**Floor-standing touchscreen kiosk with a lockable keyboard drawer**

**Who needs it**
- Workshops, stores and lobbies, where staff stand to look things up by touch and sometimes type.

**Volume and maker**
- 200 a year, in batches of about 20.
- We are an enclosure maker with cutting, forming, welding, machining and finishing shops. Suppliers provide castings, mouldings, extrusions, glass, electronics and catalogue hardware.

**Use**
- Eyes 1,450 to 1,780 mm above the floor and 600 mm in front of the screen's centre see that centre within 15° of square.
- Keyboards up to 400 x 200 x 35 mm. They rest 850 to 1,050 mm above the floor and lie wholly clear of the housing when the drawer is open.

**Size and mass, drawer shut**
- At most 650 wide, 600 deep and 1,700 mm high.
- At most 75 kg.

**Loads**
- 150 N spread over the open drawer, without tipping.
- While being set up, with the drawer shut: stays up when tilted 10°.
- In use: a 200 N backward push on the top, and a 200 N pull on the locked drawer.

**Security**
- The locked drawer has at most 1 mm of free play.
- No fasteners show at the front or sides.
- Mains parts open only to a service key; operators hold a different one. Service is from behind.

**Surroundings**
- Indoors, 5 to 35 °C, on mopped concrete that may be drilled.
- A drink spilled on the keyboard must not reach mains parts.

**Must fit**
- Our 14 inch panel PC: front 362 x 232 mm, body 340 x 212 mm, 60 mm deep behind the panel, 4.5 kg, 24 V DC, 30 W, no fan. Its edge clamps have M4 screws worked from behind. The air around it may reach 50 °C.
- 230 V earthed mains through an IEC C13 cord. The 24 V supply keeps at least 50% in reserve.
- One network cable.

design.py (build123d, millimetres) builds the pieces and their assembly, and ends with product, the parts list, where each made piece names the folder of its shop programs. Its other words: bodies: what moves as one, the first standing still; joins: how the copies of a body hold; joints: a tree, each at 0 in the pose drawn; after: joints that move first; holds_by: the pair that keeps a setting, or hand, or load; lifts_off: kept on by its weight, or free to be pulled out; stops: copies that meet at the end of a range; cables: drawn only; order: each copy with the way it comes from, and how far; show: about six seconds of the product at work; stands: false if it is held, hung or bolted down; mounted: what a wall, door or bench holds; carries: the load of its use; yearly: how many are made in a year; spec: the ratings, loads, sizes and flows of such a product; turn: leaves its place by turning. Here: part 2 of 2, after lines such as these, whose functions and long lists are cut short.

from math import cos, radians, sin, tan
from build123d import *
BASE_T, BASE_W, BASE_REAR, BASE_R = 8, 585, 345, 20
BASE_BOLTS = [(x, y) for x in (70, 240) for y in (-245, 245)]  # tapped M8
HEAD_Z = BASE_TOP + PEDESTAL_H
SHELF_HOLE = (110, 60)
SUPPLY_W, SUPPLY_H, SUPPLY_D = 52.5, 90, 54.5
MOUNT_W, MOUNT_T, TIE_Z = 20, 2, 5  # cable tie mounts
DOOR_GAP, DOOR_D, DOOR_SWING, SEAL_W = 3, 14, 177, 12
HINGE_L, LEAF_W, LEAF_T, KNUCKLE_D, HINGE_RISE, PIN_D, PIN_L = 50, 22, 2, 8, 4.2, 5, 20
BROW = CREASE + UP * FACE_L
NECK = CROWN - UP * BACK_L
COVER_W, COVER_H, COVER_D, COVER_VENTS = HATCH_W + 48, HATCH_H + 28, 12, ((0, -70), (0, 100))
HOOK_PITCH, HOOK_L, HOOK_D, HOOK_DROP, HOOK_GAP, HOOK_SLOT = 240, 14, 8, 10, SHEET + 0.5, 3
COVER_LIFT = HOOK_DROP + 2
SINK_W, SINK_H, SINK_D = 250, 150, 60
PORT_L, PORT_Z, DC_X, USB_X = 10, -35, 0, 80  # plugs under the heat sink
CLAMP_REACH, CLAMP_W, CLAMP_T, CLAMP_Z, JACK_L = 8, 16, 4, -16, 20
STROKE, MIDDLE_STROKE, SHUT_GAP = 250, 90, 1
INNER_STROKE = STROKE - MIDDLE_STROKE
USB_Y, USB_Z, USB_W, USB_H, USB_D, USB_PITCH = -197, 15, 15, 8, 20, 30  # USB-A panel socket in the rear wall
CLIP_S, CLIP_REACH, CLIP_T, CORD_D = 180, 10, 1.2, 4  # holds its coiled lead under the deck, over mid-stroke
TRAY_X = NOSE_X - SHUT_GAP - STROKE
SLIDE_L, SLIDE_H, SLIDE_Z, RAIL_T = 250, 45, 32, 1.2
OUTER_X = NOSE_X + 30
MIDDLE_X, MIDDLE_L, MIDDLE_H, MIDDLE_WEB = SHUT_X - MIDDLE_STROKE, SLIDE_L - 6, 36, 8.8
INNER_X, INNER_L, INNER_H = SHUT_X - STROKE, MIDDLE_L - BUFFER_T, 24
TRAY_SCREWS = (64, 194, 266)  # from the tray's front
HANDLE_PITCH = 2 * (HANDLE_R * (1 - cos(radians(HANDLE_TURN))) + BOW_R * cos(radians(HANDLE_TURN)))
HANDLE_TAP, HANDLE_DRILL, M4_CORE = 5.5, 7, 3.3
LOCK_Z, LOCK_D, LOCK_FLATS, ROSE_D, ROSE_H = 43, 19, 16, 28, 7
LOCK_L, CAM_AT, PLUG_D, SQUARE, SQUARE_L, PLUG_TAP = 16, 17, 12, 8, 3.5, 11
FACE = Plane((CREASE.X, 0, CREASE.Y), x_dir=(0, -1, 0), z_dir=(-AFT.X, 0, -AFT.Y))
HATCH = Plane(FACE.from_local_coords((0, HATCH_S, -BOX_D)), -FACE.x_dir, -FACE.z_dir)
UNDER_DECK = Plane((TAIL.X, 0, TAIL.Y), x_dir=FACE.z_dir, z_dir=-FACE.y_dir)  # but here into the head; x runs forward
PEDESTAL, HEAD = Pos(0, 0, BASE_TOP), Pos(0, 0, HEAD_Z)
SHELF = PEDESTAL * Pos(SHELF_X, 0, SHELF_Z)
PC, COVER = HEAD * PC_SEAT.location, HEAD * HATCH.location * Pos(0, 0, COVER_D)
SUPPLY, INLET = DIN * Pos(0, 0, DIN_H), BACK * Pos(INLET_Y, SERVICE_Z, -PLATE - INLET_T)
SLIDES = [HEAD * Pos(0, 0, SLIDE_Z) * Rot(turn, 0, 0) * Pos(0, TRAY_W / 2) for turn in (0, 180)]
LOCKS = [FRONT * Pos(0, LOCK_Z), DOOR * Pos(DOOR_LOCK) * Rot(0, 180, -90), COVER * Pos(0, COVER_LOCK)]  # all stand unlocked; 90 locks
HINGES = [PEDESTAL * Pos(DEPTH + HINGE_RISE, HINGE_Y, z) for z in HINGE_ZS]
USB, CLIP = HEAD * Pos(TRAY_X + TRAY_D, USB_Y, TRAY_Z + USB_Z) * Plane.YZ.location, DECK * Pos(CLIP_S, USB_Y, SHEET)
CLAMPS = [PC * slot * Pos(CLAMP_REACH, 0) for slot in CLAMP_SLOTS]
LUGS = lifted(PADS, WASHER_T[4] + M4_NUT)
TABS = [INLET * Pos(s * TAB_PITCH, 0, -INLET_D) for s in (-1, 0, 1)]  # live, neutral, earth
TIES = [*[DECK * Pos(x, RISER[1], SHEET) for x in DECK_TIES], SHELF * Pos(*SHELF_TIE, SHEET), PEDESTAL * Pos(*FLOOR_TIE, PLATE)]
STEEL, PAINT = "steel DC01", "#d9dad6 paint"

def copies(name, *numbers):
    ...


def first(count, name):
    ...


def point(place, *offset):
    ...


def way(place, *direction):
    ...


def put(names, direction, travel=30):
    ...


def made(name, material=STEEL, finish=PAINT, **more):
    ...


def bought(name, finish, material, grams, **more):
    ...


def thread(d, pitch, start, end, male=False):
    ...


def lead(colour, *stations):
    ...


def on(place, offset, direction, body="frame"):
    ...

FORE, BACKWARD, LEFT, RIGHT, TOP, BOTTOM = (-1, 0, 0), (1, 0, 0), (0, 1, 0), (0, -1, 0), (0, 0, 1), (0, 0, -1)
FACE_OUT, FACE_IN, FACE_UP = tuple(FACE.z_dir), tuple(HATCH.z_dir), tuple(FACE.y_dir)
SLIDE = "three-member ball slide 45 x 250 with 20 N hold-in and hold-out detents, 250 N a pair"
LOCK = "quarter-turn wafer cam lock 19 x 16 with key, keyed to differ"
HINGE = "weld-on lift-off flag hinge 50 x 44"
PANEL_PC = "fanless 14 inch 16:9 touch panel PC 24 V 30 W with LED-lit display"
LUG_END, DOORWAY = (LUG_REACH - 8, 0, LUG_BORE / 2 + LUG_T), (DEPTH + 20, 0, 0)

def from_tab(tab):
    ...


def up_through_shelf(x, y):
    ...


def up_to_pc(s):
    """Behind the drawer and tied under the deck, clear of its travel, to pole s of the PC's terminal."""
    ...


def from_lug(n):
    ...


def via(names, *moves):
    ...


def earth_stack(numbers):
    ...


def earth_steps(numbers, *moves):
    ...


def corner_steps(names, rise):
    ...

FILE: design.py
def clamp_step(n):
    out, aft = Vector(way(CLAMPS[n - 1], 1, 0, 0)), HATCH.z_dir
    return via([f"PC clamp-{n}"], *map(tuple, (out * 10, aft * 30, out * -20, aft * 100)))


def lock_steps(n, outside, inside, *key):
    return [put([f"Lock body-{n}", f"Lock plug-{n}", *key], outside),
            *[put([f"{name}-{n}"], inside, 20) for name in ("Lock nut", "Lock cam", "Cam washer", "Cam screw")]]


def slide_step(n):
    return put([f"{name}-{n}" for name in ("Outer rail", "Middle rail", "Rail guide", "Inner rail", "Release lever")], FORE, 300)

product = {
    "name": "Touchscreen kiosk with keyboard drawer",
    "yearly": 200,
    "pieces": {
        **made("Base plate", "mild steel S235", threads=[thread(8, 1.25, (x, y, BASE_T), (x, y, 0)) for x, y in BASE_BOLTS]),
        **made("Pedestal shell"), **made("Pedestal floor"), **made("Pedestal top"),
        **made("Shelf"), **made("Door"), **made("Head front"), **made("Head back"), **made("Cheek"), **made("Slide carrier"),
        **made("Strike"), **made("Head cover"), **made("Tray"), **made("Drawer front", "mild steel S235"),
        **made("Lock cam", "structural steel S355", "zinc steel"),
        **made("PC gasket", "foam", "black rubber"),  # self-adhesive closed-cell EPDM sponge
        "Handle": {"folder": "handle", "material": "stainless steel 304", "finish": "stainless steel",
                   "threads": [thread(4, 0.7, (s * HANDLE_PITCH / 2, 0, 0), (s * HANDLE_PITCH / 2, 0, HANDLE_TAP)) for s in (-1, 1)]},
        "Outer rail": bought(SLIDE, "zinc steel", STEEL, 150),
        "Middle rail": bought(SLIDE, "zinc steel", STEEL, 130),
        "Inner rail": bought(SLIDE, "zinc steel", STEEL, 80,
                             threads=[thread(4, 0.7, (TRAY_X + x - INNER_X, 0, 0), (TRAY_X + x - INNER_X, 4, 0)) for x in TRAY_SCREWS]),
        "Rail guide": bought(SLIDE, "black plastic", "acetal (POM)", 1),
        "Release lever": bought(SLIDE, "black plastic", "acetal (POM)", 1),
        "Lock body": bought(LOCK, "chrome", "zinc", 30, threads=[thread(LOCK_D, 1, (0, 0, 0), (0, 0, -LOCK_L), True)]),
        "Lock plug": bought(LOCK, "chrome", "zinc", 18, threads=[thread(5, 0.8, (0, 0, -CAM_AT - SQUARE_L), (0, 0, PLUG_TAP - CAM_AT - SQUARE_L))]),
        "Key": bought(LOCK, "nickel silver", "nickel silver", 7),  # the drawer's; it pulls out, and service keeps those of door and cover
        "Lock nut": bought("cam lock nut M19x1", "zinc steel", STEEL, 4, threads=[thread(LOCK_D, 1, (0, 0, 0), (0, 0, 4))]),
        "Hinge frame leaf": bought(HINGE, PAINT, STEEL, 27),
        "Hinge door leaf": bought(HINGE, PAINT, STEEL, 20),
        "Door seal": bought("self-adhesive EPDM foam strip 12 x 2", "black rubber", "foam", 3),
        "Warning label": bought("printed self-adhesive vinyl label 160 x 100", "#f9a800 plastic", "PVC", 4),
        "Panel PC": bought(PANEL_PC, "#2b252c paint", "aluminium A380", 4100),
        "Display": bought(PANEL_PC, "#1468b4 plastic", "glass", 400),
        "PC clamp": bought("panel mounting clamp M4", "zinc steel", STEEL, 11, threads=[thread(4, 0.7, (0, 0, 0), (0, 0, CLAMP_T))]),
        "DIN rail": bought("top-hat rail EN 60715 35 x 7.5 x 160", "zinc steel", "galvanised steel DX51D", 55),
        "Power supply": bought("DIN rail power supply 230 V to 24 V 60 W, class II", "dark grey plastic", "PC V0", 190),
        "Mains inlet": bought("IEC C14 mains inlet 250 V 10 A with 2 A fuse and double-pole switch", "black plastic", "PA6 V0", 35),
        "Receptacle": bought("fully insulated crimp receptacle 4.8 x 0.8", "blue plastic", "PA6", 1),
        "Tie mount": bought("self-adhesive cable tie mount 20 x 20 with tie", "white plastic", "PA6", 1),
        "USB socket": bought("USB-A panel socket with coiled lead and plug", "black plastic", "PVC", 40,
                             threads=[thread(3, 0.5, (s * USB_PITCH / 2, 0, 0), (s * USB_PITCH / 2, 0, 8)) for s in (-1, 1)]),
        "Cable clip": bought("P-clip 4 mm, M4", "black plastic", "PA6", 1),
        "Grommet": bought("rubber grommet 25 x 19 for 1.5 to 2 mm sheet", "black rubber", "rubber EPDM", 3),
        "Ring lug": bought("crimp ring terminal DIN 46234 4-1, M4, 0.5 to 1 mm2", "copper", "copper", 1),
        "Serrated washer": bought("serrated lock washer DIN 6798 A M4", "zinc steel", "spring steel", 0.2),
        "Cam washer": bought("large washer DIN 9021 M5", "zinc steel", STEEL, 1.5),
        # base, head, slide, tray, handle, cam and jack screws go in with thread-locking fluid
        **{name: {"bought": standard, "finish": "black rubber" if "FOOT" in standard else "zinc steel"} for standard, names in {
            "FOOT 30x3": ["Foot"], "FOOT 20x10": ["Door buffer"],
            "ISO4017 M8x12": ["Base screw"], "ISO7089 M8": ["Base washer"],
            "ISO4762 M6x10": ["Head screw"], "ISO7089 M6": ["Head washer"], "CLINCH M6": ["Head clinch nut"],
            "ISO7380 M4x6": ["Slide screw", "DIN rail screw", "Tray screw"],
            "ISO7380 M4x8": ["Handle screw"], "ISO7089 M4": ["Handle washer"], "ISO7380 M5x10": ["Cam screw"],
            "CLINCH M4": ["Slide clinch nut", "DIN rail clinch nut"], "ISO10511 M4": ["Clip nut"],
            "ISO7380 M3x8": ["USB screw"], "STUD M3x10": ["Inlet stud"], "ISO4032 M3": ["Inlet nut"],
            "ISO4762 M4x20": ["Jack screw"], "STUD M4x12": ["Earth stud", "Clip stud"], "ISO4032 M4": ["Earth nut"]}.items() for name in names},
    },
    "bodies": {
        "frame": ["Base plate-1"],
        "left middle": ["Middle rail-1", "Rail guide-1"],
        "right middle": ["Middle rail-2", "Rail guide-2"],
        "drawer": ["Tray-1", "Drawer front-1", "Handle-1", "Lock body-1", "Lock nut-1", *first(2, "Inner rail"),
                   *first(2, "Release lever"), *first(6, "Tray screw"), *first(2, "Handle screw"), *first(2, "Handle washer"),
                   "USB socket-1", *first(2, "USB screw")],
        "drawer plug": ["Lock plug-1", "Key-1", "Lock cam-1", "Cam washer-1", "Cam screw-1"],
        "door": ["Door-1", "Warning label-1", "Lock body-2", "Lock nut-2", "Earth stud-5", *sum(earth_stack([5]), []), *first(2, "Hinge door leaf")],
        "door plug": ["Lock plug-2", "Lock cam-2", "Cam washer-2", "Cam screw-2"],
        "cover": ["Head cover-1", "Lock body-3", "Lock nut-3"],
        "cover plug": ["Lock plug-3", "Lock cam-3", "Cam washer-3", "Cam screw-3"],
    },
    "joins": [
        # TIG seams, ground flush where they show
        *[["Pedestal shell-1", name, "weld"] for name in ("Pedestal floor-1", "Pedestal top-1")],
        *[["Head front-1", name, "weld"] for name in ("Head back-1", "Strike-1", "Cheek-1", "Cheek-2")],
        *[["Head back-1", name, "weld"] for name in first(2, "Cheek")],
        ["Tray-1", "Drawer front-1", "weld"],  # along the floor and up both side walls
        *[[f"Hinge {leaf} leaf-{n}", sheet, "weld"] for n in (1, 2) for leaf, sheet in (("frame", "Pedestal shell-1"), ("door", "Door-1"))],
        # spot welds on lapped flanges; the carriers' tenons are plug welded as well
        ["Pedestal shell-1", "Shelf-1", "weld"], *[["Head front-1", name, "weld"] for name in first(2, "Slide carrier")],
        # self-clinching: the sheet flows into a groove of the nut or stud
        *[[name, sheet, "press"] for sheet, names in {
            "Head front-1": [*first(4, "Head clinch nut"), "Earth stud-6"], "Head back-1": ["Clip stud-1"],
            "Slide carrier-1": copies("Slide clinch nut", 1, 2), "Slide carrier-2": copies("Slide clinch nut", 3, 4),
            "Door-1": ["Earth stud-5"], "Shelf-1": first(2, "DIN rail clinch nut"),
            "Pedestal floor-1": first(2, "Inlet stud") + first(4, "Earth stud")}.items() for name in names],
        *[[name, "Mains inlet-1", "press"] for name in first(3, "Receptacle")],
        # self-adhesive
        *[[name, sheet, "glue"] for sheet, names in {
            "Base plate-1": first(4, "Foot"), "Pedestal shell-1": first(4, "Door buffer") + first(2, "Door seal"),
            "Head back-1": first(2, "Tie mount"), "Shelf-1": ["Tie mount-3"], "Pedestal floor-1": ["Tie mount-4"], "Head front-1": ["PC gasket-1"], "Door-1": ["Warning label-1"]}.items() for name in names],
        ["Display-1", "Panel PC-1", "glue"],  # bonded by the PC's maker
        ["Power supply-1", "DIN rail-1", "snap"],  # a fixed hook and a sprung catch
    ],

    "joints": [
        # The middle rails' travel and the drawer's on them add up to the stroke. The drawer
        # rides on both middle rails, which it takes along in either order
        {"name": "left middle", "type": "slide", "on": "frame", "moves": "left middle",
         "at": point(SLIDES[0], OUTER_X, 5, 0), "axis": BACKWARD, "range": [0, MIDDLE_STROKE]},
        {"name": "right middle", "type": "slide", "on": "frame", "moves": "right middle",
         "at": point(SLIDES[1], OUTER_X, 5, 0), "axis": BACKWARD, "range": [0, MIDDLE_STROKE], "after": {"drawer": INNER_STROKE}},
        {"name": "drawer", "type": "slide", "on": "left middle", "moves": "drawer",
         "at": point(SLIDES[0], MIDDLE_X, 5, 0), "axis": BACKWARD, "range": [0, INNER_STROKE],
         "holds_by": ["Inner rail-1", "Middle rail-1"]},
        {"name": "drawer lock", "type": "hinge", "on": "drawer", "moves": "drawer plug", "at": point(LOCKS[0]), "axis": FORE,
         "range": [0, 90], "holds_by": ["Lock body-1", "Lock plug-1"]},
        {"name": "door", "type": "hinge", "on": "frame", "moves": "door", "at": point(HINGES[0]), "axis": TOP,
         "range": [0, DOOR_SWING], "lifts_off": True},  # swung by hand; it lifts off only when open, clear of the lintel
        {"name": "door lock", "type": "hinge", "on": "door", "moves": "door plug", "at": point(LOCKS[1]), "axis": BACKWARD,
         "range": [0, 90], "holds_by": ["Lock body-2", "Lock plug-2"]},
        {"name": "cover", "type": "slide", "on": "frame", "moves": "cover", "at": point(COVER, 0, 0, -COVER_D), "axis": FACE_UP,
         "range": [0, COVER_LIFT], "holds_by": "hand", "lifts_off": True},  # lifted, its hooks come out of their slots
        {"name": "cover lock", "type": "hinge", "on": "cover", "moves": "cover plug", "at": point(LOCKS[2]), "axis": FACE_IN,
         "range": [0, 90], "holds_by": ["Lock body-3", "Lock plug-3"]},
    ],
    "stops": [
        *[{"joint": joint, "at": at, "between": [f"Middle rail-{n}", f"Outer rail-{n}"]}
          for n, joint in ((1, "left middle"), (2, "right middle")) for at in (0, MIDDLE_STROKE)],
        *[{"joint": "drawer", "at": at, "between": ["Inner rail-1", "Middle rail-1"]} for at in (0, INNER_STROKE)],
        *[{"joint": joint, "at": at, "between": [f"Lock plug-{n}", f"Lock body-{n}"]}
          for n, joint in ((1, "drawer lock"), (2, "door lock"), (3, "cover lock")) for at in (0, 90)],
        *[{"joint": "cover", "at": at, "between": ["Head cover-1", "Head back-1"]} for at in (0, COVER_LIFT)],
        {"joint": "door", "at": 0, "between": ["Door-1", "Door seal-1"]},
        {"joint": "door", "at": DOOR_SWING, "between": ["Door-1", "Door buffer-1"]},
    ],
    # The mains cord, the network cable and the keyboard are the user's. The network cable enters at the sill's grommet,
    # is tied to the floor and follows the 24 V leads; the keyboard plugs into the socket in the tray
    "cables": [
        # live and neutral, from the inlet's fuse and switch to the supply
        *[lead(colour, *from_tab(tab), *up_through_shelf(0, s * 3), on(SHELF, (SHELF_HOLE[0] - 10, 30 + s * 3, 30), (-0.3, -1, -0.2)),
               on(TIES[2], (12, s * 2, TIE_Z), FORE), on(TIES[2], (-8, s * 2, TIE_Z), FORE), on(SUPPLY, (s * 8, -SUPPLY_H / 2, 20), LEFT))
          for colour, tab, s in (("brown", TABS[0], -1), ("blue", TABS[1], 1))],
        # 24 V plus and minus
        *[lead(colour, on(SUPPLY, (s * 8, SUPPLY_H / 2, 20), LEFT), *up_to_pc(s)) for colour, s in (("red", -1), ("black", 1))],
        # earth: the inlet to a stud of its own; bonds to the door, with slack for its swing, the head and the PC; green and yellow
        lead("green", *from_tab(TABS[2]), on(LUGS[0], (45, 0, 25), BOTTOM), on(LUGS[0], LUG_END, FORE)),
        lead("green", *from_lug(3), on(LUGS[3], (70, 0, 120), BACKWARD),
             on(LUGS[4], (40, 0, 30), BOTTOM, "door"), on(LUGS[4], LUG_END, FORE, "door")),
        lead("green", *from_lug(2), *up_through_shelf(5, 2), on(LUGS[5], (50, 0, 50), BOTTOM), on(LUGS[5], LUG_END, FORE)),
        lead("green", *from_lug(1), *up_through_shelf(-5, 0), *up_to_pc(0)),
        # the socket's lead: coiled up to the clip, 100 long at mid-stroke and 160 at each end, so it never hangs slack
        {**lead("black", on(USB, (0, USB_H / 2 + 2, USB_D - 6), LEFT, "drawer"),
                *[on(CLIP, (x, CLIP_REACH, CORD_D / 2 + CLIP_T), BACKWARD) for x in (-6, 6)],
                on(HEAD, (NECK.X - 30, (USB_Y - USB_X) / 2, NECK.Y + 15), TOP), on(PC, (USB_X, -SINK_H / 2 - PORT_L, PORT_Z), LEFT)), "d": CORD_D},
    ],
    "order": [
        # pedestal, head, drawer, door and cover are deburred and powder coated after welding and clinching, before anything else goes on
        {"group": "floor", "steps": [{"put": ["Pedestal floor-1"]}, put(first(2, "Inlet stud") + first(4, "Earth stud"), BACKWARD)]},
        {"group": "shelf", "steps": [{"put": ["Shelf-1"]}, put(first(2, "DIN rail clinch nut"), FORE)]},
        {"group": "pedestal", "steps": [
            {"put": ["Pedestal shell-1"]}, put(["@shelf"], BOTTOM, 600), put(["@floor"], BOTTOM, 120), put(["Pedestal top-1"], TOP, 60),
            put(first(2, "Hinge frame leaf"), BACKWARD)]},
        {"group": "left carrier", "steps": [{"put": ["Slide carrier-1"]}, put(copies("Slide clinch nut", 1, 2), LEFT, 40)]},
        {"group": "right carrier", "steps": [{"put": ["Slide carrier-2"]}, put(copies("Slide clinch nut", 3, 4), RIGHT, 40)]},
        {"group": "back", "steps": [{"put": ["Head back-1"]}, put(["Clip stud-1"], FACE_UP)]},
        {"group": "head", "steps": [
            {"put": ["Head front-1"]}, put(first(4, "Head clinch nut") + ["Earth stud-6"], TOP), put(["Strike-1"], BACKWARD, 400),
            via(["@left carrier"], (0, 0, 3), (0, 60, 0)), via(["@right carrier"], (0, 0, 3), (0, -60, 0)),
            put(["Cheek-1"], LEFT), put(["Cheek-2"], RIGHT), put(["@back"], FACE_IN, 300)]},
        {"group": "drawer", "steps": [
            {"put": ["Tray-1"]}, put(["Drawer front-1"], FORE), put(["Handle-1"], FORE),
            put(first(2, "Handle washer"), BOTTOM), put(first(2, "Handle screw"), BACKWARD, 10),
            put(["USB socket-1"], BACKWARD), put(first(2, "USB screw"), FORE),
            *lock_steps(1, FORE, BACKWARD, "Key-1")]},
        {"group": "door", "steps": [
            {"put": ["Door-1"]}, put(["Earth stud-5"], BACKWARD), put(first(2, "Hinge door leaf"), BACKWARD),
            *lock_steps(2, BACKWARD, FORE), *earth_steps([5], (-30, 0, 0)), put(["Warning label-1"], BACKWARD)]},
        {"group": "cover", "steps": [{"put": ["Head cover-1"]}, *lock_steps(3, FACE_IN, FACE_OUT)]},
        {"put": ["Base plate-1"]}, put(first(4, "Foot"), BOTTOM), put(["@pedestal"], TOP),
        *corner_steps(("Base washer", "Base screw"), 150),
        put(["Grommet-1"], TOP), put(["Grommet-3"], BACKWARD), via(copies("Tie mount", 3, 4), (0, 0, 150), DOORWAY),
        put(first(4, "Door buffer") + first(2, "Door seal"), BACKWARD),
        put(["DIN rail-1"], BACKWARD, 250), put(first(2, "DIN rail screw"), BACKWARD), put(["Power supply-1"], BACKWARD, 250),
        via(["Mains inlet-1"], (-20, 0, 0), (0, 0, 100), DOORWAY), via(first(2, "Inlet nut"), (-50, 0, 0), (0, 0, 100), DOORWAY),
        via(first(3, "Receptacle"), (-20, 0, 0), (0, 0, 100), DOORWAY), *earth_steps([1, 2, 3, 4], (-20, 0, 0), (0, 0, 100), DOORWAY),
        put(["@head"], TOP), *corner_steps(("Head washer", "Head screw"), -80),
        via(["Grommet-2"], (0, 0, -80), DOORWAY), *earth_steps([6], (0, 0, -80), DOORWAY),
        *[via([f"Tie mount-{n}"], (0, 0, HEAD_Z + SLIDE_Z - TIES[n - 1].position.Z), (-400, 0, 0)) for n in (1, 2)],
        *[via([name], tuple(UNDER_DECK.z_dir * 100), (-300, 0, 0)) for name in ("Cable clip-1", "Clip nut-1")],
        # in the shop the inner rails are unclipped, screwed to the tray and run back in
        slide_step(1), put(copies("Slide screw", 1, 2), RIGHT), slide_step(2), put(copies("Slide screw", 3, 4), LEFT),
        put(["@drawer"], FORE, 320), *[via(copies("Tray screw", *row), (0, s * 20, 0), (-40, 0, 0), (0, 0, 600)) for row, s in (((1, 2, 3), -1), ((4, 5, 6), 1))],
        put(["PC gasket-1"], FACE_OUT), put(["Panel PC-1", "Display-1"], FACE_OUT, 80),
        *[clamp_step(n) for n in range(1, 9)],
        put(first(8, "Jack screw"), FACE_IN, 110), via(["@cover"], tuple(FACE.y_dir * (HOOK_DROP + 1)), tuple(HATCH.z_dir * 40)),
        # the open door is dropped onto its pins and swung shut
        {**via(["@door"], (0, 0, PIN_L + 10), (50, 0, 0)), "turn": {"at": point(HINGES[0]), "axis": TOP, "angle": 90}},
    ],
    "show": [
        {"light": True, "seconds": 0.5},
        {"move": {"drawer": INNER_STROKE, "left middle": MIDDLE_STROKE, "right middle": MIDDLE_STROKE}, "seconds": 1.6},
        {"move": {"drawer lock": 90}, "seconds": 0.9},
        {"move": {"drawer lock": 0}, "seconds": 0.9},
        {"move": {"drawer": 0, "left middle": 0, "right middle": 0}, "seconds": 1.6},
    ],
    "carries": [{"on": ["Tray-1"], "newtons": 150}],
    "stands": False, "mounted": ["Base plate-1"],  # it stays upright by itself, but in use the floor anchors hold it
    "spec": {"volts": 230, "watts": 35, "size": [695, BASE_W, 1500], "grams": 65000,
             "loads": [{"on": "Handle-1", "newtons": 200, "way": FORE},
                       {"on": "Head front-1", "newtons": 130, "way": BACKWARD, "at": point(HEAD, BROW.X, 0, BROW.Y)}]},
}
